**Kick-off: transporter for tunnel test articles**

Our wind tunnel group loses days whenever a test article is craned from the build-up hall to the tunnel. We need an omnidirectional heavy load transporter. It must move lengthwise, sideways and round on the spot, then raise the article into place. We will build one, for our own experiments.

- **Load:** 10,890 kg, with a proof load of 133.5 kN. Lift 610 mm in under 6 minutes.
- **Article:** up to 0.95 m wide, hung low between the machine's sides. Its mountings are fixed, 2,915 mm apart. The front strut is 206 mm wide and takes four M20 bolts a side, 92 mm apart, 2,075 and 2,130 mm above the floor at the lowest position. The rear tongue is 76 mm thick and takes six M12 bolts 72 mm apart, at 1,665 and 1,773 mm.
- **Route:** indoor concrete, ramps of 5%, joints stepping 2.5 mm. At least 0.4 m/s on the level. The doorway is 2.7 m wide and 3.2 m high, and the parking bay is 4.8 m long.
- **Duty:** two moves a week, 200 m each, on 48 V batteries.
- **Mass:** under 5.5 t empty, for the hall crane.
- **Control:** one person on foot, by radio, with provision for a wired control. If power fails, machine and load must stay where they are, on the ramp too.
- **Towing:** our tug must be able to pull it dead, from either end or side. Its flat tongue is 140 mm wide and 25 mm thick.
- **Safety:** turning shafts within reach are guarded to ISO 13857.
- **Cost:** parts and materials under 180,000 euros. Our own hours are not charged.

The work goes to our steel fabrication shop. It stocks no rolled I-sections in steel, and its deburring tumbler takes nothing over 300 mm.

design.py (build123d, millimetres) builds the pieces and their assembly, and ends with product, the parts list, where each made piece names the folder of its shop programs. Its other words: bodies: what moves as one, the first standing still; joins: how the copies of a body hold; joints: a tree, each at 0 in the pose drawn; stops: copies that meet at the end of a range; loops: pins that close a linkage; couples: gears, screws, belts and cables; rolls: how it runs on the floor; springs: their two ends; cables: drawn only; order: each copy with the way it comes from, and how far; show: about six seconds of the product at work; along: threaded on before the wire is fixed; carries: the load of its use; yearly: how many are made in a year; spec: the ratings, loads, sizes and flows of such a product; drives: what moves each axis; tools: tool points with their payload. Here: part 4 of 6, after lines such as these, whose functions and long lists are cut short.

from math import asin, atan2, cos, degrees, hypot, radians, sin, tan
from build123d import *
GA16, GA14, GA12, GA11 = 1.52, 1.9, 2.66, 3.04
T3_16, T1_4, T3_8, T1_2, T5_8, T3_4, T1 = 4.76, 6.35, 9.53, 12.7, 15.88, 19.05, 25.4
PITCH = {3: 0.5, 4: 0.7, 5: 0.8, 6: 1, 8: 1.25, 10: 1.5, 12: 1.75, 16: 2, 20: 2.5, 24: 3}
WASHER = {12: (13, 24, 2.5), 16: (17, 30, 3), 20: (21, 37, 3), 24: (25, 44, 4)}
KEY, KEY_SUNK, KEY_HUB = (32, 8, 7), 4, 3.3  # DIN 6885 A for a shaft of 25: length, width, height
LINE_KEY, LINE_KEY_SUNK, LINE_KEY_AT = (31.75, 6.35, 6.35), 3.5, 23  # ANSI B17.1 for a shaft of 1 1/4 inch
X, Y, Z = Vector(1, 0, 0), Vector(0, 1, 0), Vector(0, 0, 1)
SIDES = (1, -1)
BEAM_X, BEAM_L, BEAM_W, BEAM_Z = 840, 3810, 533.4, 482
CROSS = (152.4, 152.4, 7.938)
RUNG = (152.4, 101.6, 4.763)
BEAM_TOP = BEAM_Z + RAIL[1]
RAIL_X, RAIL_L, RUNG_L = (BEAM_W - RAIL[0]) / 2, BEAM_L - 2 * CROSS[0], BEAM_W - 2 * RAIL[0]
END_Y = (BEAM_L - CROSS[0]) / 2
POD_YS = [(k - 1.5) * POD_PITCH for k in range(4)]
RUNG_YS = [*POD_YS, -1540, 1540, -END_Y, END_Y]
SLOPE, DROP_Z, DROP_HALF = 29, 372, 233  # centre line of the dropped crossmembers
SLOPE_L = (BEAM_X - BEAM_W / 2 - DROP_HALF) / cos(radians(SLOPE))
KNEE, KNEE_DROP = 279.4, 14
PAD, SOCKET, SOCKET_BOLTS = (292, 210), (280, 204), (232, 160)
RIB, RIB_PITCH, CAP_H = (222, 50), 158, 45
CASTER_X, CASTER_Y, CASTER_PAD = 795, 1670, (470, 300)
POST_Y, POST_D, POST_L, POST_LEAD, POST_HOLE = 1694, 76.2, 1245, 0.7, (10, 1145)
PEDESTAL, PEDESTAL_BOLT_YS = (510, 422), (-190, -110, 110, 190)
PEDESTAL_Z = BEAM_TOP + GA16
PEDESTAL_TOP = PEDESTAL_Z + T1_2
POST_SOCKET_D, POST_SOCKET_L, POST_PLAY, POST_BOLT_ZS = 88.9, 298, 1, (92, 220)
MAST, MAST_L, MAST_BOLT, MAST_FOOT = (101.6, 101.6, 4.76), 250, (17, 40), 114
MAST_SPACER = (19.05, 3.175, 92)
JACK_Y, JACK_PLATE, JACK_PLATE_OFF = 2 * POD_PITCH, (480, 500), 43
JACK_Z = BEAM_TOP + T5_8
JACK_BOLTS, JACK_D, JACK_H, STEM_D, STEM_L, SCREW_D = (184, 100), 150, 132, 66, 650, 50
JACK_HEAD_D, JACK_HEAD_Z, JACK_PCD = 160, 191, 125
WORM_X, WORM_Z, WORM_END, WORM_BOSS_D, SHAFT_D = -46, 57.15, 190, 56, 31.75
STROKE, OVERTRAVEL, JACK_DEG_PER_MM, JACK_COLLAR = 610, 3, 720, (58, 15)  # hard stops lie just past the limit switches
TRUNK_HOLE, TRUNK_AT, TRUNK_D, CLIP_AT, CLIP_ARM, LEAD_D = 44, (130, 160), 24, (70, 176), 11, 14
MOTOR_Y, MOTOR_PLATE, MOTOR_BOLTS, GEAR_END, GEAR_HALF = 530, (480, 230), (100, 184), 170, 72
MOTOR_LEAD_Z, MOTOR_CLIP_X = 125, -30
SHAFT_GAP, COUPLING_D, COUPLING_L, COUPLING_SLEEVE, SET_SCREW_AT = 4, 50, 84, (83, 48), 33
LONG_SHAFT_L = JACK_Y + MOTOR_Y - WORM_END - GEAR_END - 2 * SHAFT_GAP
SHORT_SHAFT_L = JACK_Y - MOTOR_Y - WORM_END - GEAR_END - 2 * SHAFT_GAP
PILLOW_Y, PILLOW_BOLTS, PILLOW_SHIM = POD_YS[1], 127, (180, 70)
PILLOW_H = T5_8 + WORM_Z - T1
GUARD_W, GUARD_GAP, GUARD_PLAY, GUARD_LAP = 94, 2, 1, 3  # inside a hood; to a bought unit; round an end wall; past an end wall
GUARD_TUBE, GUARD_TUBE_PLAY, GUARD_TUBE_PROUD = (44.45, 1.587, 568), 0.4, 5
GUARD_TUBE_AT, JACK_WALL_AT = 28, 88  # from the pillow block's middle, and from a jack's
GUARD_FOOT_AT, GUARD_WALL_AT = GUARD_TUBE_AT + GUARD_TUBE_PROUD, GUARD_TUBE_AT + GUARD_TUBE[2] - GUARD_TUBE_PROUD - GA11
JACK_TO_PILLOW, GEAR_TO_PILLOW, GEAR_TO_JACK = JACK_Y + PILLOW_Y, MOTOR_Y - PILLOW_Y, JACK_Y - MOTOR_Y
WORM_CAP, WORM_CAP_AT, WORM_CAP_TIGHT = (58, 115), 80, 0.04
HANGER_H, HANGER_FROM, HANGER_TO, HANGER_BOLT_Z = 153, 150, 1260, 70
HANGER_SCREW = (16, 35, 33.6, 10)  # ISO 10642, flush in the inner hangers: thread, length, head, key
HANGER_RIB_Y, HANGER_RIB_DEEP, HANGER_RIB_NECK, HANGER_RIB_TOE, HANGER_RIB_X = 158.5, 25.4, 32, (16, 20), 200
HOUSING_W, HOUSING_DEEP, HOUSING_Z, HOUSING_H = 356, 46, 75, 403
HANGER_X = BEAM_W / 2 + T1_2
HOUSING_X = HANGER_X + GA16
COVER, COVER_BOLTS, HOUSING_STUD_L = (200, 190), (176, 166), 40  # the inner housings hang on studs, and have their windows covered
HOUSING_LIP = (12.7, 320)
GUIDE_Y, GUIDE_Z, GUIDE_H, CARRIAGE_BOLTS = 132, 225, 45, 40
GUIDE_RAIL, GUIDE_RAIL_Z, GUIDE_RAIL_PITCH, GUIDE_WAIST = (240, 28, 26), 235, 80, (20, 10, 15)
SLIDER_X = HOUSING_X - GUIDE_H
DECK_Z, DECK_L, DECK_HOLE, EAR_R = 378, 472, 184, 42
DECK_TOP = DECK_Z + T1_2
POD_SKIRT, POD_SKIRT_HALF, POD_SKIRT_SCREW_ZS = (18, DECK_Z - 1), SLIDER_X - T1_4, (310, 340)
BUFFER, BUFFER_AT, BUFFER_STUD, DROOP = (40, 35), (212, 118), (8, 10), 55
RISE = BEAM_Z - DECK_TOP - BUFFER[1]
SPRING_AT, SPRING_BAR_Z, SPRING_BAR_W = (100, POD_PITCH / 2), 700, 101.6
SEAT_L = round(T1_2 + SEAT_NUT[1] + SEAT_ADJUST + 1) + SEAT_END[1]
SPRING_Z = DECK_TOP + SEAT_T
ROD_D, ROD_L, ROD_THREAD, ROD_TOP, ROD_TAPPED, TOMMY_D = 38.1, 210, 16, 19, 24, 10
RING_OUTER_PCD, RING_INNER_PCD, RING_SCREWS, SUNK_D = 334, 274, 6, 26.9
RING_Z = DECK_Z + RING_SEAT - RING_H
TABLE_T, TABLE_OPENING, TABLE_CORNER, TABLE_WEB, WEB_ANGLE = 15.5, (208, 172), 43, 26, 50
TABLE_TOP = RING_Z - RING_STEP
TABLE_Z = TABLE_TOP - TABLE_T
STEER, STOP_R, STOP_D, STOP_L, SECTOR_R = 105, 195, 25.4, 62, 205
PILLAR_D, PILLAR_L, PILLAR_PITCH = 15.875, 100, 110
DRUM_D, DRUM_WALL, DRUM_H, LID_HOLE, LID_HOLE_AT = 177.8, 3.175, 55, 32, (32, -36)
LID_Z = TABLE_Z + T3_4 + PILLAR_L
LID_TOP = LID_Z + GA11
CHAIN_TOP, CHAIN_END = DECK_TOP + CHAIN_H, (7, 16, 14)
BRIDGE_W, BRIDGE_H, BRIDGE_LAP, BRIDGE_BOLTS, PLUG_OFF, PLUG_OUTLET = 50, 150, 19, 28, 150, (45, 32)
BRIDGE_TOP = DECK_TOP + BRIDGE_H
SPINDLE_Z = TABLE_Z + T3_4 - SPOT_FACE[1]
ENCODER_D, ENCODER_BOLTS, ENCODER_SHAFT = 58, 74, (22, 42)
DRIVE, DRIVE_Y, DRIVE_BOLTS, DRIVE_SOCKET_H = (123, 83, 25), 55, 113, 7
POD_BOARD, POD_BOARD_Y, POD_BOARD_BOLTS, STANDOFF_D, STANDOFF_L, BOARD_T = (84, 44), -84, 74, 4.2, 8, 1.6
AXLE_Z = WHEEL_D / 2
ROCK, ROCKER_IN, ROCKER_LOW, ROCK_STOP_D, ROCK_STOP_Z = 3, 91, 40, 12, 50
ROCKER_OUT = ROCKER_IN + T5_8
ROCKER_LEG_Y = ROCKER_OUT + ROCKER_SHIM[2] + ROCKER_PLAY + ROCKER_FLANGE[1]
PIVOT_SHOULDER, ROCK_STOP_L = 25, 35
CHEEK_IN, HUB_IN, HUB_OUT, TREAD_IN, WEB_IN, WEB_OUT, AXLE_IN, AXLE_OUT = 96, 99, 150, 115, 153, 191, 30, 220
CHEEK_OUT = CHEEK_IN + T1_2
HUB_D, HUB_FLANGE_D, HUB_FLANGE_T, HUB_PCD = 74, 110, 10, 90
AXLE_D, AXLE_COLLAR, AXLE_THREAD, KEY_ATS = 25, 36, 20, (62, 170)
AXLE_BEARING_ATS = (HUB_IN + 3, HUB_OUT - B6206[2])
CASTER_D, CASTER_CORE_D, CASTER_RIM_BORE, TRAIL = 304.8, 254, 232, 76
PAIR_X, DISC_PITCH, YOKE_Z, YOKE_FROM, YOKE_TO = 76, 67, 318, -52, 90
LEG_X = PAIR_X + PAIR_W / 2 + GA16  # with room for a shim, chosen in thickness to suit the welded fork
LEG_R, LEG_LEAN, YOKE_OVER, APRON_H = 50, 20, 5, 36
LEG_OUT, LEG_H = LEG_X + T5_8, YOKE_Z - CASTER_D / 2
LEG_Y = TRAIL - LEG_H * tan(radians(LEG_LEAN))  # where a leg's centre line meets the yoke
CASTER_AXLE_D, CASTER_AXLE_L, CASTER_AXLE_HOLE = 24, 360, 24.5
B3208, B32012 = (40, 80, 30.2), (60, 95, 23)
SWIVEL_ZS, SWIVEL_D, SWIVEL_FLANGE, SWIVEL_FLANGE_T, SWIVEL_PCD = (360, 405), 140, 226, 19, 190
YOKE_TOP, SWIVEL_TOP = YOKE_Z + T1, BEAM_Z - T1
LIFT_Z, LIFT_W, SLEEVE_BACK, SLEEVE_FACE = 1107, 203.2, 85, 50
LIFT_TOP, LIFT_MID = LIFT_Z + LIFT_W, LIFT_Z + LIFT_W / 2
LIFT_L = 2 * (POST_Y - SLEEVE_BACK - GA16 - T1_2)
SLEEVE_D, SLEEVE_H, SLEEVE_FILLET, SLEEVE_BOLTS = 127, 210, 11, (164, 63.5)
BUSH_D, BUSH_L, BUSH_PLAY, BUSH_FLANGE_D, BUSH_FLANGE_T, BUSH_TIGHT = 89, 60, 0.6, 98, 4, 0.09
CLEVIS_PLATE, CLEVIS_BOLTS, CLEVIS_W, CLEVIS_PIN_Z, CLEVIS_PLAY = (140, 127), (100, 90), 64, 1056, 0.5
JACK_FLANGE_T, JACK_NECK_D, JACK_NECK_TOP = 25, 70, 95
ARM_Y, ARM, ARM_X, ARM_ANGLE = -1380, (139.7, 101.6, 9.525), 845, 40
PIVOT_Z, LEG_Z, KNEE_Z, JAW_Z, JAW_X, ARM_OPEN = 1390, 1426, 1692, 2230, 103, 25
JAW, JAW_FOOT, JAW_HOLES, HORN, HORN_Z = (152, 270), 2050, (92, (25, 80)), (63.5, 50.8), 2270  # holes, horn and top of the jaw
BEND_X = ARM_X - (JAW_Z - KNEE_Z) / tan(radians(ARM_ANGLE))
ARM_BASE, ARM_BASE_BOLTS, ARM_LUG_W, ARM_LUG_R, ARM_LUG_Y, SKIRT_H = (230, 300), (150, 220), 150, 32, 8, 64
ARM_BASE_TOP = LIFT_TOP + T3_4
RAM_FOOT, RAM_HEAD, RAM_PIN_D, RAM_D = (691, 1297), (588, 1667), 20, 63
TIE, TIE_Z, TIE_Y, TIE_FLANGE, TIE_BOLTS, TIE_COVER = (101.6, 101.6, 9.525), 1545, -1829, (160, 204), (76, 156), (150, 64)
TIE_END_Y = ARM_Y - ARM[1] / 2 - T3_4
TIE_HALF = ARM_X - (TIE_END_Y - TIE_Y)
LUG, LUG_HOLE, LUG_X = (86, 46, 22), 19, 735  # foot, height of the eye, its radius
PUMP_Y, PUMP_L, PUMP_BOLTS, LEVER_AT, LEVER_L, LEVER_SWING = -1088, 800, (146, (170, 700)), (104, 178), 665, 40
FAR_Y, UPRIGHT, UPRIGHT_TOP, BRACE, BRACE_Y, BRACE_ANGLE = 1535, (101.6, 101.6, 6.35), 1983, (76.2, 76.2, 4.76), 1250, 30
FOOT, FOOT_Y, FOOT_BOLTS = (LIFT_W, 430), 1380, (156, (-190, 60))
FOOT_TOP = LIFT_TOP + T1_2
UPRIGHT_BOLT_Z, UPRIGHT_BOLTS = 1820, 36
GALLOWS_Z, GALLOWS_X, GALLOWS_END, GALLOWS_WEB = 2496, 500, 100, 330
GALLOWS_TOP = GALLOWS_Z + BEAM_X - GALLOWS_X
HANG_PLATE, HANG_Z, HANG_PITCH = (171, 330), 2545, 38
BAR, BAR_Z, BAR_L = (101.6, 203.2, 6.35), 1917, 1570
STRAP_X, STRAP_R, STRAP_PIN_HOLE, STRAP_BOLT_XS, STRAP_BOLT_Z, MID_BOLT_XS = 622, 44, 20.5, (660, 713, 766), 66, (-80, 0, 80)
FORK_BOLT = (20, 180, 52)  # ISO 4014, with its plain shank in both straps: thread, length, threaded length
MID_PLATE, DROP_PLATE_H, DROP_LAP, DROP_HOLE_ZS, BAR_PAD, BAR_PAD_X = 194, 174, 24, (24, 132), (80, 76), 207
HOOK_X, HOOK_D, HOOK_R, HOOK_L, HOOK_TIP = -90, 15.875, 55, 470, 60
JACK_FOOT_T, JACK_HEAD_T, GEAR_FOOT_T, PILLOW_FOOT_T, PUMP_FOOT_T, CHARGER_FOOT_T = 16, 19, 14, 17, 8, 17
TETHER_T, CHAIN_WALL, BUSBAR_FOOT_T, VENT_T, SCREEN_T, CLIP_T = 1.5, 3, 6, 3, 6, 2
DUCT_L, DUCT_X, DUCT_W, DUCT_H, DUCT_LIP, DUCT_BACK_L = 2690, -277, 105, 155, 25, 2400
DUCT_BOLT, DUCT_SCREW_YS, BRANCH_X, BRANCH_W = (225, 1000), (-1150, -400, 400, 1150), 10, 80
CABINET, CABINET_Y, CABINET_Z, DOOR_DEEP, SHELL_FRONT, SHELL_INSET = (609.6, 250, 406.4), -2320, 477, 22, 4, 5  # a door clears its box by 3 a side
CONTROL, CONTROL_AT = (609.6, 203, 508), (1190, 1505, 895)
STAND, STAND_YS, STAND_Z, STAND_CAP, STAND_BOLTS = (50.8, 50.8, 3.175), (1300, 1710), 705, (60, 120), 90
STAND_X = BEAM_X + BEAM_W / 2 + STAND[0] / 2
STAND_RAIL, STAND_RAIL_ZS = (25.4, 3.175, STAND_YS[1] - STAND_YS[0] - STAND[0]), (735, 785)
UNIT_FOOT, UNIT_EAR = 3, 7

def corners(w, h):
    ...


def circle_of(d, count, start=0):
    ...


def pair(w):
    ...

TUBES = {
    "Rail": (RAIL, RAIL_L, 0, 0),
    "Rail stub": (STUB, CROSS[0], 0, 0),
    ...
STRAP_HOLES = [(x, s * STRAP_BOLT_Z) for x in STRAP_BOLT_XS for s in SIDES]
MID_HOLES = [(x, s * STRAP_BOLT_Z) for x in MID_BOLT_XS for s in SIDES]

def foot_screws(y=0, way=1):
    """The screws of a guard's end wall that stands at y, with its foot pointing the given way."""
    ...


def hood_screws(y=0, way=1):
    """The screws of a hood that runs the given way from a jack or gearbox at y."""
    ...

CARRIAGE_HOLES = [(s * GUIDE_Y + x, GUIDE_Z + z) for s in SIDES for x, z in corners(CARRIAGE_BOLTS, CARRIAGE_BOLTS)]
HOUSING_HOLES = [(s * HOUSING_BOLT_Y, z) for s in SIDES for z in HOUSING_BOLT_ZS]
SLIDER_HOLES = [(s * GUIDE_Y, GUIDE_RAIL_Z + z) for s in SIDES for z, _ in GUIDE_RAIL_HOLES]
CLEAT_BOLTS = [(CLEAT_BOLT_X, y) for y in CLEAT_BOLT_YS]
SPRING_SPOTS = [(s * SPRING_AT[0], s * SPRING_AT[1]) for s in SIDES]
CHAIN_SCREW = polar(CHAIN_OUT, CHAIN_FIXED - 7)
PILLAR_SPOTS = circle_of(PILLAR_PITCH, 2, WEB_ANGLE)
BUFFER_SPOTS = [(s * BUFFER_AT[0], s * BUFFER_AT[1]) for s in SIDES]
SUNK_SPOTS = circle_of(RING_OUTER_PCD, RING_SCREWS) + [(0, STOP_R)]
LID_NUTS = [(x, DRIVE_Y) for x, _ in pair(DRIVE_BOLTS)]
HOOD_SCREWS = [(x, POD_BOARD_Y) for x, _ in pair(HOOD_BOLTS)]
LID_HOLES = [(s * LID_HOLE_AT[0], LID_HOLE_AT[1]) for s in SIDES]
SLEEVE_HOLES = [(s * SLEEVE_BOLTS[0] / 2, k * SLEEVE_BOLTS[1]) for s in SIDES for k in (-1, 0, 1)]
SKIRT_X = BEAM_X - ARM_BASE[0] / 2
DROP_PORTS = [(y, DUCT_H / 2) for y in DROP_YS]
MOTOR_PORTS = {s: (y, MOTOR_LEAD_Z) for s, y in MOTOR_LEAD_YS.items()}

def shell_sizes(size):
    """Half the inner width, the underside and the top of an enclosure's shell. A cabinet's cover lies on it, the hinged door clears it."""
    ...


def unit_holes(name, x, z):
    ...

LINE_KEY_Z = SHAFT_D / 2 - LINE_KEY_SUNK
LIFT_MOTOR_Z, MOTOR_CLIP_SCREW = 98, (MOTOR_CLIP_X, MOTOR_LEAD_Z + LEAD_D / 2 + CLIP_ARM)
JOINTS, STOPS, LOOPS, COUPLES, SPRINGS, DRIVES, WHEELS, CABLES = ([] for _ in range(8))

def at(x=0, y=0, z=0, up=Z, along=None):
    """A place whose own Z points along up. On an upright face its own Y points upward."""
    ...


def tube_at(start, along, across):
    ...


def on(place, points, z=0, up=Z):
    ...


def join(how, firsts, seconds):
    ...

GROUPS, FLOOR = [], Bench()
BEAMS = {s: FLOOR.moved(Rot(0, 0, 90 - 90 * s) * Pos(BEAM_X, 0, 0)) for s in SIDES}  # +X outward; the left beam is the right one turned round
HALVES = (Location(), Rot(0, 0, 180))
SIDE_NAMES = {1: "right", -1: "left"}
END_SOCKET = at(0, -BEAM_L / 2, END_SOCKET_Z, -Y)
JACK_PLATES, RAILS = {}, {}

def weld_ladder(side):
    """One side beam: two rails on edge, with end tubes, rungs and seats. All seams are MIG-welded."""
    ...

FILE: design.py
def weld_base():
    ladders = {s: weld_ladder(s) for s in SIDES}
    for end, half in zip((-1, 1), HALVES):
        cross = FLOOR.moved(half)
        slopes = []
        for s in SIDES:
            (_, inner), ends = ladders[-s * end]
            up = Vector(s * cos(radians(SLOPE)), 0, sin(radians(SLOPE)))
            across = Vector(-s * up.Z, 0, s * up.X)
            foot = Vector(s * DROP_HALF, -END_Y, DROP_Z)
            slopes.append(cross.put("Crossmember slope", tube_at(foot, up, across), -Y, weld=ends[end]))
            root = foot + up * SLOPE_L + Y * (CROSS[0] + KNEE) / 2 - Z * KNEE_DROP
            cross.put(f"{SIDE_NAMES[s].title()} knee", at(*root, across, -up), Z, weld=[slopes[-1], inner])
        middle = cross.put("Crossmember middle", tube_at((-DROP_HALF, -END_Y, DROP_Z), X, Z), -Y, weld=slopes)
        cross.put("Socket pad", END_SOCKET, weld=middle)
    legs = FLOOR.put("Stand leg", [tube_at((STAND_X, y, STAND_Z), Z, X) for y in STAND_YS], X, weld=ladders[1][0][0])
    for y, leg in zip(STAND_YS, legs):
        FLOOR.put("Stand cap", at(STAND_X, y, STAND_Z + TUBES["Stand leg"][1]), weld=leg)
    FLOOR.put("Stand rail", [at(STAND_X, STAND_YS[0] + STAND[0] / 2, z, Y) for z in STAND_RAIL_ZS], X, weld=legs)


def fit_trunk_clips(side):
    """They hold the cabinet's three cables under the two nearest rungs."""
    for y in (RUNG_YS[-3], END_Y):
        clip = BEAMS[side].moved(at(0, -side * y, BEAM_TOP - RUNG[1], -Z))
        clip.put("Trunk clip", at(), path=[5 * Z, 400 * side * Y])
        clip.put("Bolt M6x12", at(TRUNK_D / 2 + CLIP_ARM, 0, CLIP_T), path=[16 * Z, 400 * side * Y])


def fit_socket(bench, place):
    socket = bench.aside(place * Pos(0, 0, T3_4))
    base = socket.put("Socket base", at())
    middle = (SOCKET[1] - RIB[0]) / 2
    ribs = socket.put("Socket rib", [at(s * RIB_PITCH / 2 - T1_2 / 2, middle, T5_8 + RIB[1] / 2, X, Y) for s in SIDES], Z, weld=base)
    socket.put("Socket cap", at(0, (SOCKET[1] - CAP_H) / 2, T5_8 + RIB[1] - T3_4), weld=ribs)
    seat = bench.moved(place * Pos(0, 0, T3_4))
    seat.mount(socket, "towing socket")
    seat.put("Washer M16", on(at(), corners(*SOCKET_BOLTS), T5_8))
    seat.put("Bolt M16x35", on(at(), corners(*SOCKET_BOLTS), T5_8 + WASHER[16][2]))


# At rated thrust sideways, 1.7 kN a pod, each housing takes 0.86 kN and 410 N m at the rail. The pod leans 0.4 degrees and its deck
# shifts 0.7, where the threaded rods have 3 of room. Housing, hanger and rail stay under 65 MPa, and under 120 at peak thrust.
def fit_hangers(beam):
    plates = (("Inner hanger", at(BEAM_W / 2, 0, BEAM_Z, X), HALVES[1], POD_YS),
              ("Outer hanger", at(BEAM_W / 2, 0, BEAM_Z, X), HALVES[0], POD_YS[2:]),
              ("Outer hanger", at(HANGER_X, 0, BEAM_Z, -X), HALVES[0], POD_YS[:2]))
    for piece, place, half, pods in plates:
        seat, ribs = beam.moved(half), [y + s * HANGER_RIB_Y for y in pods for s in SIDES]
        weldment = seat.aside()
        plate = weldment.put(piece, place)
        weldment.put("Hanger rib", [at(0, y + T3_4 / 2, 0, -Y) for y in ribs], -X, weld=plate)
        seat.mount(weldment, "hanger", X)
        seat.put("Bolt M12x35", [at(HANGER_RIB_X, y, BEAM_Z - HANGER_RIB_TOE[1], -Z) for y in ribs])
        if piece == "Inner hanger":
            seat.put("Hanger screw", [at(HANGER_X, y, BEAM_Z + HANGER_BOLT_Z, X) for y in pods], travel=HANGER_SCREW[1] + 10)
        else:
            seat.put("Bolt M16x35", [at(HANGER_X, y, BEAM_Z + HANGER_BOLT_Z, X) for y in pods])


def fit_housings(beam):
    """They go on when the pods hang on their springs, each on the shim that brings it flat against its two carriages."""
    for half, piece in zip(HALVES, ("Guide housing", "Inner housing")):
        faces, inner = [half * at(HOUSING_X + T1_4, y, 0, X) for y in POD_YS], piece == "Inner housing"
        if inner:  # the studs are set for good with high-strength threadlocker
            beam.put("Housing stud M12x40", [stud for y in POD_YS for stud in on(half * at(BEAM_W / 2, y, 0, X), HOUSING_HOLES, HOUSING_STUD_L)])
        beam.put("Housing shim", [half * at(HANGER_X, y, 0, X) for y in POD_YS])
        for y in POD_YS:
            housing = beam.aside(half * Pos(HOUSING_X + T1_4, y, 0))
            shell = housing.put(piece, Rot(0, 0, 90), X)
            housing.put("Housing lip", at(HOUSING_LIP[0] / 2, -HOUSING_LIP[1] / 2, HOUSING_Z + HOUSING_H - HOUSING_LIP[0] / 2, Y), X, weld=shell)
            beam.moved(half).mount(housing, "guide housing", X)
        beam.put("Nut M12" if inner else "Bolt M12x20", [spot for face in faces for spot in on(face, HOUSING_HOLES)])
        beam.put("Button screw M8x16", [screw for face in faces for screw in on(face, CARRIAGE_HOLES)])
        if inner:
            covers = [face * Pos(0, GUIDE_Z) for face in faces]
            beam.put("Window cover", covers)
            beam.put("Cap screw M6x12", [screw for cover in covers for screw in on(cover, corners(*COVER_BOLTS), T3_16)])


# 1.6 N m at 3000 rpm (13 A, limited to 24 A) through an 80:1 hypoid gear that passes 85%. Sixteen wheels pull 13.7 kN, and 25 kN for
# seconds, and the brakes hold 12 kN. At friction 0.5 to 0.6 they grip with 21 to 26 kN; the laden machine takes 3.5 kN to roll, 10 kN to
# creep over a step of 3, and 11 to 17 kN more to swing its casters from rest. Laden, the controller begins a turn on the spot with a creep of 250
# sideways, which swings the casters across. The turn then asks 15 to 20 kN m of the 22 to 27 that the wheels grip with, so one spring setting serves all loads.
WHEEL_NM, WHEEL_PEAK_NM, WHEEL_SPEED = 109, 200, 225
# There is no steering motor: a pod's two wheel motors steer it by turning against each other (250 N m, 190 degrees a second), and
# their brakes hold its angle.
PODS = []


def fit_drive_wheel(rocker, half, wheel):
    """Gearmotor, axle unit and wheel on one cheek."""
    cheek, frame = rocker.moved(half * at(0, 0, AXLE_Z, X)), rocker.body
    motor = {"Wheel gearbox": frame, "Gearbox output": wheel, "Wheel motor": frame, "Motor brake": frame, "Motor encoder": frame}
    gearbox, output, *_ = cheek.unit(motor, at(), path=[-3 * Z, 200 * Y])
    unit = cheek.aside()
    hub = unit.put("Axle hub", at())
    turning = unit.moved(body=wheel)
    turning.put("Bearing spacer", at())
    bearings = [unit.unit({"Axle bearing outer": frame, "Axle bearing inner": wheel}, at(0, 0, z), way) for z, way in zip(AXLE_BEARING_ATS, (-Z, Z))]
    join("press", hub, [outer for outer, _ in bearings])
    axle = turning.put("Axle", at(), -Z, press=[inner for _, inner in bearings])
    turning.put("Axle spacer", at())
    turning.put("Key", [at(AXLE_D / 2 - KEY_SUNK, 0, z, X, Z) for z in KEY_ATS], press=axle)
    cheek.mount(unit, "axle unit")
    cheek.put("Cap screw M8x35", on(at(), circle_of(HUB_PCD, 4, 45), CHEEK_OUT + HUB_FLANGE_T))
    _, tyre = cheek.unit({"Wheel core": wheel, "Wheel tread": wheel}, at())
    cheek.moved(body=wheel).put("Washer M20", at(0, 0, WEB_OUT))
    cheek.moved(body=wheel).put("Locknut M20", at(0, 0, WEB_OUT + WASHER[20][2]))
    cheek.joint(wheel, "hinge", frame, (0, 0, 0), Z)
    DRIVES.append({"joint": wheel, "by": [gearbox, output], "rated": WHEEL_NM, "peak": WHEEL_PEAK_NM, "speed": WHEEL_SPEED, "brake": True})
    WHEELS.append([wheel, tyre])


def fit_drum(table):
    """The lid comes down over the spindle, and the motors' flying leads are drawn up through its grommets. Drive, board and every plug lie
    on top of it, in reach from above between the rails."""
    seat = table.moved(Rot(0, 0, WEB_ANGLE))
    drum = seat.aside()
    lid = drum.put("Drum lid", at(0, 0, LID_Z))
    drum.put("Drum", at(0, 0, LID_Z), -Z, weld=lid)
    board = at(0, POD_BOARD_Y, LID_Z)
    drum.put("Standoff M3x8", on(board, pair(POD_BOARD_BOLTS)), -Z, press=lid)
    drum.clinch(4, on(at(), LID_NUTS, LID_Z, -Z), lid)
    join("snap", drum.put("Lid grommet", on(at(), LID_HOLES, LID_TOP)), lid)
    drum.put("Pod board", board * Pos(0, 0, STANDOFF_L))
    drum.put("Cap screw M3x6", on(board, pair(POD_BOARD_BOLTS), STANDOFF_L + BOARD_T))
    drum.put("Pod drive", at(0, DRIVE_Y, LID_TOP))
    drum.put("Cap screw M4x8", on(at(), LID_NUTS, LID_TOP + UNIT_FOOT))
    table.mount(drum, "drum")
    seat.put("Cap screw M8x20", on(at(), pair(PILLAR_PITCH), LID_TOP))
    seat.put("Board hood", at(0, POD_BOARD_Y, LID_TOP))
    seat.put("Button screw M4x6", on(at(), HOOD_SCREWS, LID_TOP + GA16))
    return seat


def fit_slider(pod):
    """Its two rails are set parallel on the bench, against a gauge bar."""
    slider = pod.aside()
    channel = slider.put("Slider", Pos(SLIDER_X, 0, 0) * Rot(0, 0, 90), X)
    slider.put("Slider cleat", at(0, 0, DECK_Z - T1_2), weld=channel)
    for s in SIDES:
        slider.unit({"Guide rail": pod.body, "Guide carriage": "base"}, at(SLIDER_X, s * GUIDE_Y, GUIDE_RAIL_Z, X, Z))
    slider.put("Button screw M8x16", [at(SLIDER_X - T1_4, y, z, -X) for y, z in SLIDER_HOLES])
    pod.mount(slider, "slider", -Z)
    pod.put("Cap screw M12x25", on(at(), CLEAT_BOLTS, DECK_Z - T1_2, -Z))

def fit_pod(side, y):
    number, beam = len(PODS) + 1, BEAMS[side]
    slide, table, tilt = f"pod {number}", f"steer {number}", f"rocker {number}"
    place = Pos(0, y, 0) * HALVES[y < 0]
    seat, pod = beam.moved(place), beam.aside(place, slide)
    turning = pod.moved(body=table)
    deck = pod.put("Deck", at(0, 0, DECK_Z))
    pod.put("Chain tray", at(0, 0, DECK_TOP), weld=deck)
    for half in HALVES:
        fit_slider(pod.moved(half))
    stop = pod.put("Stop pin", at(0, STOP_R, DECK_Z), -Z)
    buffers = pod.put("Buffer", on(at(), BUFFER_SPOTS, DECK_TOP))
    seats = pod.put("Spring seat", on(at(), SPRING_SPOTS, DECK_TOP))
    pod.put("Seat nut", on(at(), SPRING_SPOTS, DECK_Z, -Z), travel=SEAT_L)

    fork = turning.aside()
    plate = fork.put("Turntable", at(0, 0, TABLE_Z))
    legs = fork.put("Rocker leg", [half * at(0, ROCKER_LEG_Y, TABLE_Z, Y) for half in HALVES], -Z, weld=plate)
    for half, leg in zip(HALVES, legs):
        fork.put("Pivot bush", half * at(0, ROCKER_LEG_Y, AXLE_Z, -Y), press=leg, travel=30)
        dowel = fork.put("Dowel 12x35", half * at(0, ROCKER_LEG_Y + T5_8 - ROCK_STOP_L, AXLE_Z + ROCK_STOP_Z, Y), press=leg)
    spindle = fork.put("Encoder spindle", at(0, 0, SPINDLE_Z), press=plate, travel=60)
    fork.put("Locknut M10", at(0, 0, TABLE_Z, -Z))
    fork.put("Lid pillar", on(at(), PILLAR_SPOTS, TABLE_Z + T3_4))
    fork.put("Cap screw M8x35", on(at(), PILLAR_SPOTS, TABLE_Z, -Z))
    fork.unit({"Slewing ring outer": slide, "Slewing ring inner": table}, at(0, 0, RING_Z), travel=300)
    fork.put("Cap screw M12x35", on(at(), circle_of(RING_INNER_PCD, RING_SCREWS), TABLE_Z, -Z))
    pod.mount(fork, "turntable", -Z, travel=550)
    pod.put("Flat screw M12x30", on(at(), SUNK_SPOTS, DECK_TOP))
    seat.joint(slide, "slide", "base", (0, 0, GUIDE_Z), Z, range=[-DROOP, round(RISE, 1)])
    seat.joint(table, "hinge", slide, (0, 0, TABLE_TOP), Z, range=[-STEER, STEER])
    STOPS.extend({"joint": table, "at": s * STEER, "between": [plate, stop]} for s in SIDES)

    rocker = pod.aside(body=tilt)
    near = rocker.put("Rocker plate", at(0, ROCKER_IN, AXLE_Z, Y))
    cheeks = rocker.put("Cheek", [half * at(CHEEK_IN, 0, AXLE_Z, X) for half in HALVES], weld=near)
    far = rocker.put("Rocker plate", at(0, -ROCKER_IN, AXLE_Z, -Y), weld=cheeks)
    # A wheel can dip by the rocker's whole swing once its twin has climbed and raised the pod.
    seat.joint(tilt, "hinge", table, (0, 0, AXLE_Z), Y, range=[-ROCK, ROCK], holds_by="load", after={slide: 10})
    STOPS.extend({"joint": tilt, "at": s * ROCK, "between": [far, dowel]} for s in SIDES)
    for half, letter in zip(HALVES, "ab"):
        fit_drive_wheel(rocker, half, f"wheel {number}{letter}")
    pod.mount(rocker, "rocker", -Z, travel=400)
    pivots = [half * at(0, ROCKER_OUT, AXLE_Z, Y) for half in HALVES]
    pod.moved(body=tilt).put("Rocker shim", pivots, -Z, travel=100)
    pod.moved(body=tilt).put("Pivot screw", pivots, travel=60)

    drum = fit_drum(turning).moved(Pos(0, 0, CHAIN_TOP))
    pod.step([pod.copy("Cable chain", at(0, 0, DECK_TOP)), drum.copy("Chain end", at())], Z, in_place="threaded")
    pod.put("Button screw M5x12", at(*CHAIN_SCREW, DECK_TOP + CHAIN_WALL))
    drum.put("Cap screw M4x12", at(-DRUM_D / 2 - CHAIN_END[0], 0, CHAIN_END[2] / 2, -X))
    pod.put("Encoder bridge", at(0, 0, DECK_TOP, along=Y))
    pod.put("Button screw M6x16", [screw for s in SIDES for screw in on(at(0, s * (DECK_L / 2 + T3_16), DECK_Z + T1_2 / 2, Y * s), pair(BRIDGE_BOLTS))])
    bridge = at(0, 0, BRIDGE_TOP, along=Y)
    _, rotor = pod.unit({"Steering encoder": slide, "Encoder shaft": table}, bridge)
    join("clamp", rotor, spindle)
    pod.put("Cap screw M3x6", on(bridge, pair(ENCODER_BOLTS), TETHER_T))
    fit_through(pod, "Pod plug", "Port nut", at(0, -PLUG_OFF, BRIDGE_TOP) * HALVES[y < 0], T3_16, travel=30)

    skirt = pod.aside()
    sheet = skirt.put("Pod skirt", at())
    skirt.clinch(4, [at(s * (POD_SKIRT_HALF - GA16), 0, z, -X * s) for s in SIDES for z in POD_SKIRT_SCREW_ZS], sheet)
    pod.mount(skirt, "pod skirt", -Z, travel=400)
    pod.put("Button screw M4x10", [at(s * SLIDER_X, 0, z, X * s) for s in SIDES for z in POD_SKIRT_SCREW_ZS])

    # The springs go up standing on their seats, and the nuts catch their threaded rods before the springs begin to press.
    # For towing a dead machine, the same nuts are wound on until the wheels hang clear of the floor.
    springs, droop_z = pod.moved(body="base").put("Spring", on(at(), SPRING_SPOTS, SPRING_Z)), DECK_TOP - SEAT_L - DROOP
    seat.put("Spring rod", on(at(), SPRING_SPOTS, SPRING_BAR_Z), -Z)
    seat.put("Tie rod M16x300", on(at(), SPRING_SPOTS, SPRING_BAR_Z - ROD_L + ROD_TAPPED), -Z)  # set for good with high-strength threadlocker
    seat.mount(pod, "drive pod", -Z, travel=700)
    washers = seat.put("Washer M16", on(at(), SPRING_SPOTS, droop_z, -Z), travel=90)
    seat.put("Locknut M16", on(at(), SPRING_SPOTS, droop_z - WASHER[16][2], -Z), travel=90)
    SPRINGS.extend({"copy": spring, "from": ["base", seat.point(*spot, SPRING_BAR_Z)], "to": [slide, seat.point(*spot, SPRING_Z)]} for spring, spot in zip(springs, SPRING_SPOTS))
    STOPS.extend([{"joint": slide, "at": round(RISE, 1), "between": [buffers[0], RAILS[side][y < 0]]}, {"joint": slide, "at": -DROOP, "between": [seats[0], washers[0]]}])
    PODS.append((beam, y, seat, slide, table, tilt))


def fit_caster(number, side, end, swivel):
    name = f"caster {number}"
    seat = FLOOR.moved(Pos(side * CASTER_X, end * CASTER_Y, 0))
    hub = seat.put("Swivel hub", at(), -Z)
    seat.put("Bolt M16x40", on(at(), circle_of(SWIVEL_PCD, 4, 45), SWIVEL_TOP - SWIVEL_FLANGE_T, -Z))
    rings = {"Swivel bearing cup": "base", "Swivel bearing cone": name}
    join("press", hub, seat.unit(rings, at(0, 0, SWIVEL_ZS[0]), -Z)[0])
    seat.moved(body=name).put("Kingpin spacer", at())
    join("press", hub, seat.unit(rings, at(0, 0, SWIVEL_ZS[1]))[0])
    fork = seat.aside(Rot(0, 0, swivel), name)
    yoke = fork.put("Yoke", at(0, 0, YOKE_Z))
    fork.put("Kingpin", at(), weld=yoke)
    legs = [fork.put("Middle leg", at(-T3_8 / 2, 0, YOKE_Z, X), -Z, weld=yoke),
            *fork.put("Outer leg", [at(LEG_X, 0, YOKE_Z, X), at(-LEG_OUT, 0, YOKE_Z, X)], -Z, weld=yoke)]
    front = at(0, LEG_Y - (LEG_R - T3_8) / cos(radians(LEG_LEAN)), YOKE_Z, -Y) * Rot(LEG_LEAN, 0, 0)
    fork.put("Yoke apron", front * Pos(0, -APRON_H / 2), weld=legs)
    seat.joint(name, "hinge", "base", (0, 0, YOKE_TOP), Z)
    axle = at(0, TRAIL, CASTER_D / 2, X)
    for s, letters in zip(SIDES, ("ab", "cd")):
        twin = fork.aside(axle * Pos(0, 0, s * PAIR_X))
        sleeve = twin.put("Wheel sleeve", at())
        for up, letter in zip((Z, -Z), letters):
            wheel, place = f"disc {number}{letter}", at(up=up) * Pos(0, 0, DISC_PITCH / 2)
            disc = twin.aside(place, wheel)
            core, tyre = disc.unit({"Caster core": wheel, "Caster tread": wheel}, at())
            outer, inner = disc.unit({"Disc bearing outer": wheel, "Disc bearing inner": name}, at(0, 0, -B3208[2] / 2))
            join("press", core, outer)
            join("press", sleeve, inner)
            join("snap", disc.put("Circlip", at(0, 0, B3208[2] / 2)), core)
            twin.mount(disc, "caster disc", up)
            twin.put("Hub insert", at(up=up))
            fork.moved(axle).joint(wheel, "hinge", name, (0, 0, s * PAIR_X + up.Z * DISC_PITCH / 2), Z)
            WHEELS.append([wheel, tyre])
        fork.mount(twin, "twin wheel", -Z)
        fork.put("Axle shim", at(s * (LEG_X - GA16), TRAIL, CASTER_D / 2, X * s), -Z)
    fork.put("Axle bolt", axle * at(0, 0, -LEG_OUT, -Z), travel=CASTER_AXLE_L + 10)
    fork.put("Washer M24", axle * at(0, 0, LEG_OUT))
    fork.put("Axle nut", axle * at(0, 0, LEG_OUT + WASHER[24][2]))
    seat.mount(fork, "caster fork", -Z)
    seat.moved(body=name).put("Kingpin nut", at(0, 0, SWIVEL_ZS[1] + B32012[2]))


def fit_post(beam, half):
    place = half * Pos(0, -POST_Y, PEDESTAL_Z)
    seat, pedestal = beam.moved(place), beam.aside(place)
    base = pedestal.put("Pedestal base", at())
    upright_part = pedestal.moved(Pos(0, POST_PLAY / 2, T1_2))
    socket = upright_part.put("Post socket", at(), weld=base)
    upright_part.put("Pedestal gusset", [Rot(0, 0, 45 + 90 * k) * at(POST_SOCKET_D / 2, T1_2 / 2, 0, -Y) for k in range(4)], Z, weld=[base, socket])
    seat.put("Pedestal shim", on(at(), corners(2 * RAIL_X, sum(PEDESTAL_BOLT_YS[2:])), -GA16))
    seat.mount(pedestal, "pedestal")
    bolts = [(s * RAIL_X, y) for s in SIDES for y in PEDESTAL_BOLT_YS]
    seat.put("Washer M12", on(at(), bolts, T1_2))
    seat.put("Bolt M12x35", on(at(), bolts, T1_2 + WASHER[12][2]))
    seat.put("Post", at(0, 0, T1_2), travel=POST_SOCKET_L + 50)
    seat.put("Bolt M16x35", [at(0, (POST_PLAY - POST_SOCKET_D) / 2, T1_2 + z, -Y) for z in POST_BOLT_ZS])


def fit_mast():
    seat = FLOOR.moved(Pos(BEAM_X, -POST_Y, PEDESTAL_TOP + POST_L))
    mast = seat.aside()
    mast.put("Mast", tube_at((0, 0, T1_2), Z, X), Z, weld=mast.put("Mast foot", at()))
    seat.mount(mast, "mast")
    seat.put("Cap screw M16x35", at(0, 0, T1_2))
    seat.put("Mast spacer", at(MAST_BOLT[0], MAST_SPACER[2] / 2, T1_2 + MAST_BOLT[1], -Y), Z)
    seat.put("Bolt M12x120", at(MAST_BOLT[0], -MAST[1] / 2, T1_2 + MAST_BOLT[1], -Y))
    seat.put("Nut M12", at(MAST_BOLT[0], MAST[1] / 2, T1_2 + MAST_BOLT[1], Y))


# Each side's motor gives 8.2 N m through 7:1 (90%) to two 24:1 jacks of 12 mm lead, which pass 20% running and 12% from rest. So it starts 78 kN
# at its rated torque, and 117 kN with the 150% that its drive allows for the first half second, or 0.5 mm; the ballast and the frame weigh 71 kN a side.
# Once running, the drive trips at 5.8 N m, or 92.5 kN, and then only lowers, so a snagged load can't strain the frame past yield.
# The controller keeps the sides in step by their encoders, and stops both if they part by 2. The shafts run in fixed guards, and only while a button is held.
LIFT_N, LIFT_START_N, LIFT_SPEED, LIFT_RANGE = 92500, 117000, 2.1, [-OVERTRAVEL, STROKE + OVERTRAVEL]


GUARD_FOOT_PLACE, GUARD_WALL_PLACE = at(0, GUARD_FOOT_AT, WORM_Z - PILLOW_H), at(0, GUARD_WALL_AT)


def stand_guard_tubes(seat):
    """Each tube is welded to its two angles in a jig. It stays loose until the pillow block's collar is tight and its covers are on."""
    for half in HALVES:
        guard = seat.aside(half)
        tube = guard.put("Guard tube", at(0, GUARD_TUBE_AT, WORM_Z, Y))
        guard.put("Guard foot", GUARD_FOOT_PLACE, -Y, weld=tube)
        guard.put("Guard wall", GUARD_WALL_PLACE, Y, weld=tube)
        seat.mount(guard, "shaft guard")


def fit_guards(side):
    """The tubes are screwed down, and the hoods go on once the couplings are tight."""
    seat = BEAMS[side].moved(at(WORM_X, 0, JACK_Z, along=X * side))
    feet = [at(0, PILLOW_Y) * half * place for half in HALVES for place in (GUARD_FOOT_PLACE, GUARD_WALL_PLACE)]
    seat.put("Thread lock screw M6x10", [screw for foot in feet for screw in on(foot, foot_screws(), GA11)])
    seat.put("Jack hood", at(0, -JACK_Y))
    seat.put("Gearbox hood", at(0, MOTOR_Y, along=-X))
    seat.put("Shaft hood", at(0, MOTOR_Y))
    seat.put("Thread lock screw M6x10", on(at(), [spot for s in SIDES for y in (-s * JACK_Y, MOTOR_Y) for spot in hood_screws(y, s)], GA16))


def fit_jack(beam, end, shaft):
    jack = beam.moved(Pos(0, end * JACK_Y, 0))
    body, screw, worm = jack.unit({"Jack body": "base", "Jack screw": "lift", "Jack worm": shaft}, at())
    jack.put("Bolt M16x35", on(at(), corners(*JACK_BOLTS), JACK_FOOT_T))
    jack.put("Worm cap", at(WORM_X, end * WORM_CAP_AT, WORM_Z, Y * end), press=body, travel=WORM_CAP[1])
    wall = at(WORM_X, -end * JACK_WALL_AT, along=X * -end)
    jack.put("Jack wall", wall, Y * -end, travel=WORM_END)
    jack.put("Thread lock screw M6x10", on(wall, foot_screws(), GA11))
    head = jack.moved(Pos(0, 0, JACK_HEAD_Z), "lift")
    head.put("Jack head", at(along=Y))
    head.put("Flat screw M12x40", on(at(), circle_of(JACK_PCD, 4, 45), JACK_FLANGE_T))
    return body, screw, worm


def fit_lift_drive(side):
    """Two jacks, the gearmotor between them and the line shafts in their flexible couplings. The beam's own Y runs backward on the left."""
    beam, shaft = BEAMS[side].moved(Pos(0, 0, JACK_Z)), f"{SIDE_NAMES[side]} jack shaft"
    line, motor, pillow = beam.moved(Pos(WORM_X, 0, WORM_Z), shaft), at(WORM_X, side * MOTOR_Y), at(WORM_X, side * PILLOW_Y, WORM_Z - PILLOW_H)
    slid_on = lambda way: [Y * (way * COUPLING_L / 1.8), 250 * Z]
    for piece, length, way in (("Long shaft", LONG_SHAFT_L, -side), ("Short shaft", SHORT_SHAFT_L, side)):
        body, screw, worm = fit_jack(beam, way, shaft)
        start = side * MOTOR_Y + way * (GEAR_END + SHAFT_GAP)
        ends = (start - way * SHAFT_GAP / 2, start + way * (length + SHAFT_GAP / 2))
        keys, back = [at(0, start + way * y, LINE_KEY_Z, along=Y) for y in (LINE_KEY_AT, length - LINE_KEY_AT)], Y * (way * (COUPLING_L / 2 + 1))
        slid = {line.put("Coupling", at(0, ends[1], 0, Y), path=slid_on(-way)): line.way(back)}
        if piece == "Long shaft":  # it is pushed through its tubes and bearing, and the gearmotor follows it
            _, insert = beam.unit({"Pillow block": "base", "Pillow insert": shaft}, pillow)
            beam.put("Bolt M12x35", on(pillow, pair(PILLOW_BOLTS), PILLOW_FOOT_T))
            stand_guard_tubes(beam.moved(Pos(WORM_X, side * PILLOW_Y, 0)))
            through = JACK_TO_PILLOW - WORM_END - SHAFT_GAP + GUARD_TUBE_AT + GUARD_TUBE[2] + GUARD_GAP
            bar = line.put(piece, at(0, start, 0, Y * way), path=[Y * (side * through), 250 * Z])
            join("clamp", insert, bar)
            line.put("Line key", keys, press=bar, aside=slid)
            line.put("Coupling", at(0, ends[0], 0, Y), path=slid_on(side))
            gearbox, output, _ = beam.unit({"Lift gearbox": "base", "Lift gearbox shaft": shaft, "Lift motor": "base"}, motor, path=slid_on(side))
            beam.put("Bolt M12x30", on(motor, corners(*MOTOR_BOLTS), GEAR_FOOT_T))
        else:
            slid = {**slid, line.put("Coupling", at(0, ends[0], 0, Y), path=slid_on(side)): line.way(-back)}
            group = line.aside()
            group.put("Line key", keys, press=group.put(piece, at(0, start, 0, Y * way)))
            line.mount(group, "line shaft", aside=slid)
        line.put("Set screw M6x6", [at(0, y + s * SET_SCREW_AT, LINE_KEY_Z + LINE_KEY[2] + 6) for y in ends for s in SIDES])  # sunk in the hubs
    fit_guards(side)
    beam.put("Cable clip", motor * at(MOTOR_CLIP_X, -GEAR_HALF, MOTOR_LEAD_Z, -Y, Z), travel=40)
    beam.put("Button screw M6x12", motor * at(MOTOR_CLIP_X, -GEAR_HALF - CLIP_T, MOTOR_CLIP_SCREW[1], -Y))
    line.joint(shaft, "hinge", "base", (0, 0, 0), Y)
    COUPLES.append({"follows": shaft, "drive": "lift", "ratio": JACK_DEG_PER_MM, "between": [worm, screw], "unit": True})
    STOPS.extend({"joint": "lift", "at": end, "between": [body, screw]} for end in LIFT_RANGE)
    return [gearbox, output]


DUCT_MID = -DUCT_BOLT[0]


def fit_duct(side):
    beam = BEAMS[side].moved(Pos(0, 0, JACK_Z))
    join("snap", FLOOR.put("Plate grommet", at(side * (BEAM_X - TRUNK_AT[0]), -JACK_Y - TRUNK_AT[1], JACK_Z)), JACK_PLATES[side, -1])
    if side < 0:  # the leads of pendant and tether are gripped ahead of their terminals
        clips = [at(CLIP_AT[0], s * (JACK_Y + CLIP_AT[1])) for s in SIDES]
        beam.put("Cable clip", clips)
        beam.put("Button screw M6x12", [clip * Pos(LEAD_D / 2 + CLIP_ARM, 0, CLIP_T) for clip in clips])
    duct = beam.aside()
    troughs = [duct.put("Duct trough", at(DUCT_X, s * DUCT_L / 4)) for s in SIDES]
    join("weld", *troughs)
    back = duct.put("Duct back", at(DUCT_X + DUCT_W), weld=troughs)
    for s, trough in zip(SIDES, troughs):
        duct.put("Duct end", at(DUCT_X, s * DUCT_L / 2, DUCT_H / 2, Z * s), Y * s, weld=trough)
    wall = at(DUCT_X + DUCT_W, 0, 0, X)
    for port in on(wall, [*DROP_PORTS, MOTOR_PORTS[side]]):
        fit_through(duct, "Cable gland", "Gland nut", port, GA14, travel=30)
    join("snap", duct.put("Duct grommet", wall * Pos(*MOTOR_PORTS[-side])), back)
    lid_screws = [(DUCT_X + DUCT_W + DUCT_LIP - 10, y) for y in DUCT_SCREW_YS]
    duct.clinch(4, on(at(), lid_screws, DUCT_H - GA14, -Z), back)
    beam.mount(duct, "wireway")
    beam.put("Busbar", at(DUCT_MID, 0, GA14))
    beam.put("Cap screw M6x20", [at(DUCT_MID, s * DUCT_BOLT[1], GA14 + BUSBAR_FOOT_T) for s in SIDES])
    beam.put("Duct lid", at(0, 0, DUCT_H + GA14 * (side < 0), Z * side), Z)
    beam.put("Button screw M4x6", on(at(), lid_screws, DUCT_H + GA14))


def fit_lift_beam(side):
    seat = FLOOR.moved(Pos(side * BEAM_X, 0, 0), "lift")
    beam = seat.aside()
    bottom = beam.put("Bottom flange", at(0, 0, LIFT_Z))
    web = beam.put("Lift web", at(-T3_8 / 2, 0, LIFT_MID, X), Z, weld=bottom)
    top = beam.put("Top flange", at(0, 0, LIFT_TOP - T1_2), weld=web)
    beam.put("End plate", [at(0, s * LIFT_L / 2, LIFT_MID, Y * s) for s in SIDES], weld=[bottom, web, top])
    for half in HALVES:
        end = beam.moved(half * Pos(0, -POST_Y, LIFT_MID))
        guide = end.aside()
        sleeve = guide.put("Guide sleeve", at())
        guide.put("Guide bush", [at(up=up) * Pos(0, 0, SLEEVE_H / 2 - BUSH_L) for up in (Z, -Z)], press=sleeve)
        guide.put("Grease nipple", at(0, -SLEEVE_D / 2, 0, -Y))
        end.put("Sleeve shim", [at(0, SLEEVE_BACK, k * SLEEVE_BOLTS[1], Y) for k in (-1, 0, 1)], -Y)
        end.mount(guide, "guide sleeve", -Y)
        end.put("Cap screw M10x60", on(at(0, SLEEVE_FACE, 0, -Y), SLEEVE_HOLES))
        end.tuck("Black nut M10", on(at(0, SLEEVE_BACK + GA16 + T1_2, 0, Y), SLEEVE_HOLES), 20, 150)
        jack = beam.moved(half * Pos(0, JACK_Y, LIFT_Z - T1_2))
        clevis = jack.aside()
        plate = clevis.put("Clevis plate", at())
        clevis.put("Clevis cheek", [at(s * (JACK_NECK_D / 2 + CLEVIS_PLAY), 0, 0, X * s) for s in SIDES], -Z, weld=plate)
        jack.mount(clevis, "clevis", -Z)
        jack.tuck("Black bolt M12x25", on(at(), corners(*CLEVIS_BOLTS), 2 * T1_2), 30, 150)
    seat.mount(beam, "lift beam")
    for end in SIDES:
        head = f"Jack head-{(side < 0) * 2 + 1 + (end > 0)}"
        seat.put("Pivot pin", at(0, end * JACK_Y, CLEVIS_PIN_Z, X * side), press=head)

    pump, lever = at(0, PUMP_Y, LIFT_TOP), f"{SIDE_NAMES[side]} pump lever"
    parts = seat.unit({"Hand pump": "lift", "Pump lever": lever}, pump)
    STOPS.append({"joint": lever, "at": 0, "between": parts})
    seat.put("Cap screw M8x20", on(pump, [(s * PUMP_BOLTS[0] / 2, y) for s, y in zip(SIDES, PUMP_BOLTS[1])], PUMP_FOOT_T))
    seat.moved(pump).joint(lever, "hinge", "lift", (0, *LEVER_AT), X, range=[0, LEVER_SWING], holds_by="hand")


RAM_WAY = Vector(RAM_HEAD[0] - RAM_FOOT[0], 0, RAM_HEAD[1] - RAM_FOOT[1]).normalized()
RAM_PLACE = at(RAM_FOOT[0], 0, RAM_FOOT[1], RAM_WAY, Y.cross(RAM_WAY))
ARM_NM = 3900  # the relief valve's 200 bar on the rod side of the piston, at the ram's shortest lever of 146
TIE_BOLT_OUT, TIE_LIFT = 90 * 360, 300  # a bolt is free after 13 turns and is taken clear; then a crane lifts the tie away by its lugs
TIE_BOLT_JOINTS = [f"tie bolt {k}" for k in range(1, 9)]
TIE_FREED = dict.fromkeys(TIE_BOLT_JOINTS, TIE_BOLT_OUT)


def fit_arm(side, half):
    """A red arm on its pivot, with its cylinder. Once the tie is off, the hand pump swings it out and back, and the shut valve holds it.
    The ends of the cylinder's stroke stop it, so each arm closes to its own place whichever is pumped first."""
    swing, barrel_body, rod_body = (f"{SIDE_NAMES[side]} {part}" for part in ("arm", "ram", "ram rod"))
    seat = FLOOR.moved(Pos(0, ARM_Y, 0) * half, "lift")
    foot = seat.aside()
    base = foot.put("Arm base", at(BEAM_X, 0, LIFT_TOP))
    skirt = foot.put("Arm skirt", at(SKIRT_X, 0, LIFT_TOP - SKIRT_H / 2, X), -Z, weld=base)
    ram_lug = foot.put("Ram lug", at(SKIRT_X, T3_4 / 2, RAM_FOOT[1], -Y, Z), -X, weld=[base, skirt])
    lugs = [foot.put("Arm lug", at(ARM_X, s * ARM_LUG_Y, ARM_BASE_TOP, Y * s), Z, weld=base) for s in SIDES]
    seat.mount(foot, "arm foot")
    seat.put("Black bolt M12x45", on(at(BEAM_X), corners(*ARM_BASE_BOLTS), ARM_BASE_TOP))
    seat.moved(Pos(BEAM_X, 0, 0)).tuck("Black nut M12", on(at(), corners(*ARM_BASE_BOLTS), LIFT_TOP - T1_2, -Z), 90, 200)
    arm = seat.aside(body=swing)
    rise = Vector(-cos(radians(ARM_ANGLE)), 0, sin(radians(ARM_ANGLE)))
    leg = arm.put("Arm leg", tube_at((ARM_X, 0, LEG_Z), Z, -X))
    arm.put("Leg sleeve", on(at(ARM_X, -side * ARM[1] / 2, TIE_Z, Y * -side), corners(*TIE_BOLTS)), weld=leg)
    slope = arm.put("Arm slope", tube_at((ARM_X, 0, KNEE_Z), rise, rise.cross(Y)), rise, weld=leg)
    neck = arm.put("Arm neck", tube_at((BEND_X, 0, JAW_Z), -X, -Z), -X, weld=slope)
    jaw = arm.put("Jaw", at(JAW_X, 0, JAW_FOOT, X), -X, weld=neck)
    arm.put("Jaw horn", at(0, 0, HORN_Z), -X, weld=jaw)
    arm.put("Jaw gusset", at(0, T1_2 / 2, 0, -Y), weld=[slope, jaw])
    gusset = arm.put("Arm gusset", at(0, T3_4 / 2, 0, -Y), weld=slope)
    arm.put("Arm cheek", [at(ARM_X, s * (ARM[1] / 2 - T5_8), PIVOT_Z, Y * s) for s in SIDES], -Z, weld=leg)
    seat.mount(arm, "red arm")
    seat.put("Pivot pin", at(ARM_X, 0, PIVOT_Z, -Y), press=lugs, path=[-110 * Y, 250 * X])
    ram = seat.unit({"Ram barrel": barrel_body, "Ram rod": rod_body}, RAM_PLACE, RAM_WAY.cross(Y))
    for (x, z), eye, body in ((RAM_FOOT, ram_lug, "lift"), (RAM_HEAD, gusset, swing)):
        seat.moved(body=body).put("Dowel 20x60", at(x, 30, z, -Y), press=eye)
    seat.joint(swing, "hinge", "lift", (ARM_X, 0, PIVOT_Z), Y, range=[0, ARM_OPEN], after={**TIE_FREED, "tie": TIE_LIFT})
    DRIVES.append({"joint": swing, "by": ram, "rated": ARM_NM, "peak": ARM_NM, "speed": 1, "brake": True})
    seat.joint(barrel_body, "hinge", "lift", (RAM_FOOT[0], 0, RAM_FOOT[1]), Y)
    seat.joint(rod_body, "slide", barrel_body, (RAM_FOOT[0], 0, RAM_FOOT[1]), RAM_WAY)
    LOOPS.append({"between": [rod_body, swing], "at": seat.point(RAM_HEAD[0], 0, RAM_HEAD[1]), "axis": seat.way(Y)})
    STOPS.extend({"joint": swing, "at": end, "between": ram} for end in (0, ARM_OPEN))
    return jaw


def fit_tie():
    seat = FLOOR.moved(body="tie")
    tie, top = seat.aside(), TIE_Z + TIE[1] / 2
    middle = tie.put("Tie middle", tube_at((-TIE_HALF, TIE_Y, TIE_Z), X, Y))
    tie.put("Lifting lug", at(-T1_2 / 2, TIE_Y, top, X), Z, weld=middle)
    for s in SIDES:
        along, across = Vector(s, 1).normalized(), Vector(-s, 1).normalized()
        end = tie.put("Tie end", tube_at((s * TIE_HALF, TIE_Y, TIE_Z), along, across), along, weld=middle)
        flange = tie.put("Tie flange", at(s * ARM_X, TIE_END_Y, TIE_Z, Y), weld=end)
        tie.put("Tie cover", at(s * TIE_HALF, TIE_Y, top) * Rot(0, 0, s * 22.5), weld=[middle, end])
        tie.put("Lifting lug", at(*Vector(s * LUG_X, TIE_END_Y - ARM_X + LUG_X, top) - across * (T1_2 / 2), across), Z, weld=end)
    seat.mount(tie, "tie")
    spots = [(s, (s * ARM_X + x, TIE_END_Y, TIE_Z + z)) for s in SIDES for x, z in corners(*TIE_BOLTS)]
    for name, (s, spot) in zip(TIE_BOLT_JOINTS, spots):
        washer = seat.moved(body=name).put("Washer M16", at(*spot, -Y))
        seat.moved(body=name).put("Bolt M16x45", at(*spot, -Y) * Pos(0, 0, WASHER[16][2]))
        seat.joint(name, "screw", f"{SIDE_NAMES[s]} arm", spot, -Y, pitch=PITCH[16], range=[0, TIE_BOLT_OUT], comes_out=True)
    seat.joint("tie", "slide", "lift", (0, TIE_END_Y, TIE_Z), Z, range=[0, TIE_LIFT], comes_out=True, holds_by=[washer, flange], after=TIE_FREED)


HOOK_AT = Vector(HOOK_X, FAR_Y + (UPRIGHT[1] + HOOK_D) / 2, GALLOWS_TOP + 34)

def fit_far_frame():
    seat = FLOOR.moved(body="lift")
    front, back = FAR_Y - UPRIGHT[1] / 2, FAR_Y + UPRIGHT[1] / 2
    lean = Vector(0, sin(radians(BRACE_ANGLE)), cos(radians(BRACE_ANGLE)))
    for s, piece in zip(SIDES, ("Upright", "Gallows post")):
        side = seat.aside()
        foot = side.put("Upright foot", at(s * BEAM_X, FOOT_Y, LIFT_TOP))
        post = side.put(piece, tube_at((s * BEAM_X, FAR_Y, FOOT_TOP), Z, X), Z, weld=foot)
        side.put("Upright sleeve", at(s * BEAM_X, back + GA11, BAR_Z, -Y), weld=post)
        side.put("Brace", tube_at((s * BEAM_X, BRACE_Y, FOOT_TOP), lean, lean.cross(X)), X, weld=[foot, post])
        if s > 0:
            side.put("Tube cap", at(BEAM_X, FAR_Y, UPRIGHT_TOP), weld=post)
        else:
            rise = Vector(1, 0, 1).normalized()
            slope = side.put("Gallows slope", tube_at((-BEAM_X, FAR_Y, GALLOWS_Z), rise, Y.cross(rise)), rise, weld=post)
            arm = side.put("Gallows arm", tube_at((-GALLOWS_X, FAR_Y, GALLOWS_TOP), X, -Z), X, weld=slope)
            corner = (UPRIGHT[0] / 2 - BEAM_X, FAR_Y + T3_8 / 2, GALLOWS_Z - UPRIGHT[0] / 2 * tan(radians(22.5)))
            side.put("Gallows web", at(*corner, -Y), weld=[post, slope])
            side.put("Tube cap", at(GALLOWS_END, FAR_Y, GALLOWS_TOP, X), weld=arm)
            side.put("Hanging plate", at(0, front, HANG_Z + HANG_PLATE[1] / 2, -Y), weld=arm)
            side.put("Coil hook", at(*HOOK_AT), Y, weld=arm)
        seat.mount(side, "upright")
        seat.put("Black bolt M12x25", [at(s * BEAM_X + k * FOOT_BOLTS[0] / 2, FOOT_Y + y, FOOT_TOP) for k in SIDES for y in FOOT_BOLTS[1]])
        seat.put("Black bolt M12x25", on(at(s * BEAM_X, front, UPRIGHT_BOLT_Z, -Y), pair(UPRIGHT_BOLTS)))
    bar = seat.aside()
    tube = bar.put("Cross bar", tube_at((-BAR_L / 2, FAR_Y, BAR_Z), X, Y))
    bar.put("Bar pad", [at(s * BAR_PAD_X, FAR_Y, BAR_Z - BAR[1] / 2, -Z) for s in SIDES], weld=tube)
    for s in SIDES:
        for y, way in ((front, -Y), (back, Y)):
            bar.put("Strap shim", [at(s * STRAP_BOLT_XS[1], y, BAR_Z + k * STRAP_BOLT_Z, way) for k in SIDES])
            bar.put("Bar strap", at(0, y + way.Y * (GA11 + T3_8 / 2) + s * T3_8 / 2, BAR_Z, Y * -s), way)
            bar.put("Bolt M12x30", [at(s * x, y + way.Y * (GA11 + T3_8), BAR_Z + z, way) for x, z in STRAP_HOLES])
    for y, way in ((front, -Y), (back, Y)):  # a hanger on each face shares the load
        plates = bar.aside()
        plate = plates.put("Middle plate", at(0, y, BAR_Z, way))
        plates.put("Drop plate", at(0, y, BAR_Z - BAR[1] / 2 - DROP_PLATE_H, -way), weld=plate)
        bar.mount(plates, "middle hanger", way, travel=50)
        bar.put("Bolt M12x30", on(at(0, y + way.Y * T1_2, BAR_Z, way), MID_HOLES))
    seat.mount(bar, "cross bar", path=[200 * Z, 130 * X, -400 * Y])
    # Each nut is held between strap and post while its bolt is run in. At 400 N m the bolt clamps both straps on the sleeve's ends with 110 kN.
    behind = [at(s * BEAM_X, back + GA11 + T3_8, BAR_Z, Y) for s in SIDES]
    seat.put("Washer M20", behind, Z, travel=60)
    seat.put("Locknut M20", [place * Pos(0, 0, WASHER[20][2]) for place in behind], Z, travel=60)
    ahead = [at(s * BEAM_X, front - GA11 - T3_8, BAR_Z, -Y) for s in SIDES]
    seat.put("Washer M20", ahead)
    seat.put("Fork bolt", [place * Pos(0, 0, WASHER[20][2]) for place in ahead], travel=FORK_BOLT[1] + 10)


def weld_enclosure(box, size, shell_piece, side_pieces):
    half = shell_sizes(size)[0]
    shell = box.put(shell_piece, at())
    return shell, [box.put(piece, at(s * (half + GA12 / 2) - GA12 / 2, 0, 0, X), X * s, weld=shell) for s, piece in zip(SIDES, side_pieces)]


def fit_units(box, shell, size, spots):
    wall = at(0, size[1] - GA12, 0, -Y)
    box.clinch(4, on(wall, [h for name, spot in spots.items() for h in unit_holes(name, *spot)], -GA12, -Z), shell)
    for name, spot in spots.items():
        box.put(name, wall * Pos(*spot))
        box.put("Cap screw M4x8", on(wall, unit_holes(name, *spot), UNIT_FOOT))


def fit_through(bench, piece, nut, place, t, **words):
    """A panel fitting from the front and its ring nut from behind."""
    name = bench.put(piece, place)
    bench.put(nut, place * at(0, 0, -t, -Z), **words)
    return name


CABINETS = {s: FLOOR.moved(Pos(s * BEAM_X, CABINET_Y, CABINET_Z)) for s in SIDES}
CONTROL_BOX = FLOOR.moved(Pos(CONTROL_AT) * Rot(0, 0, 90))
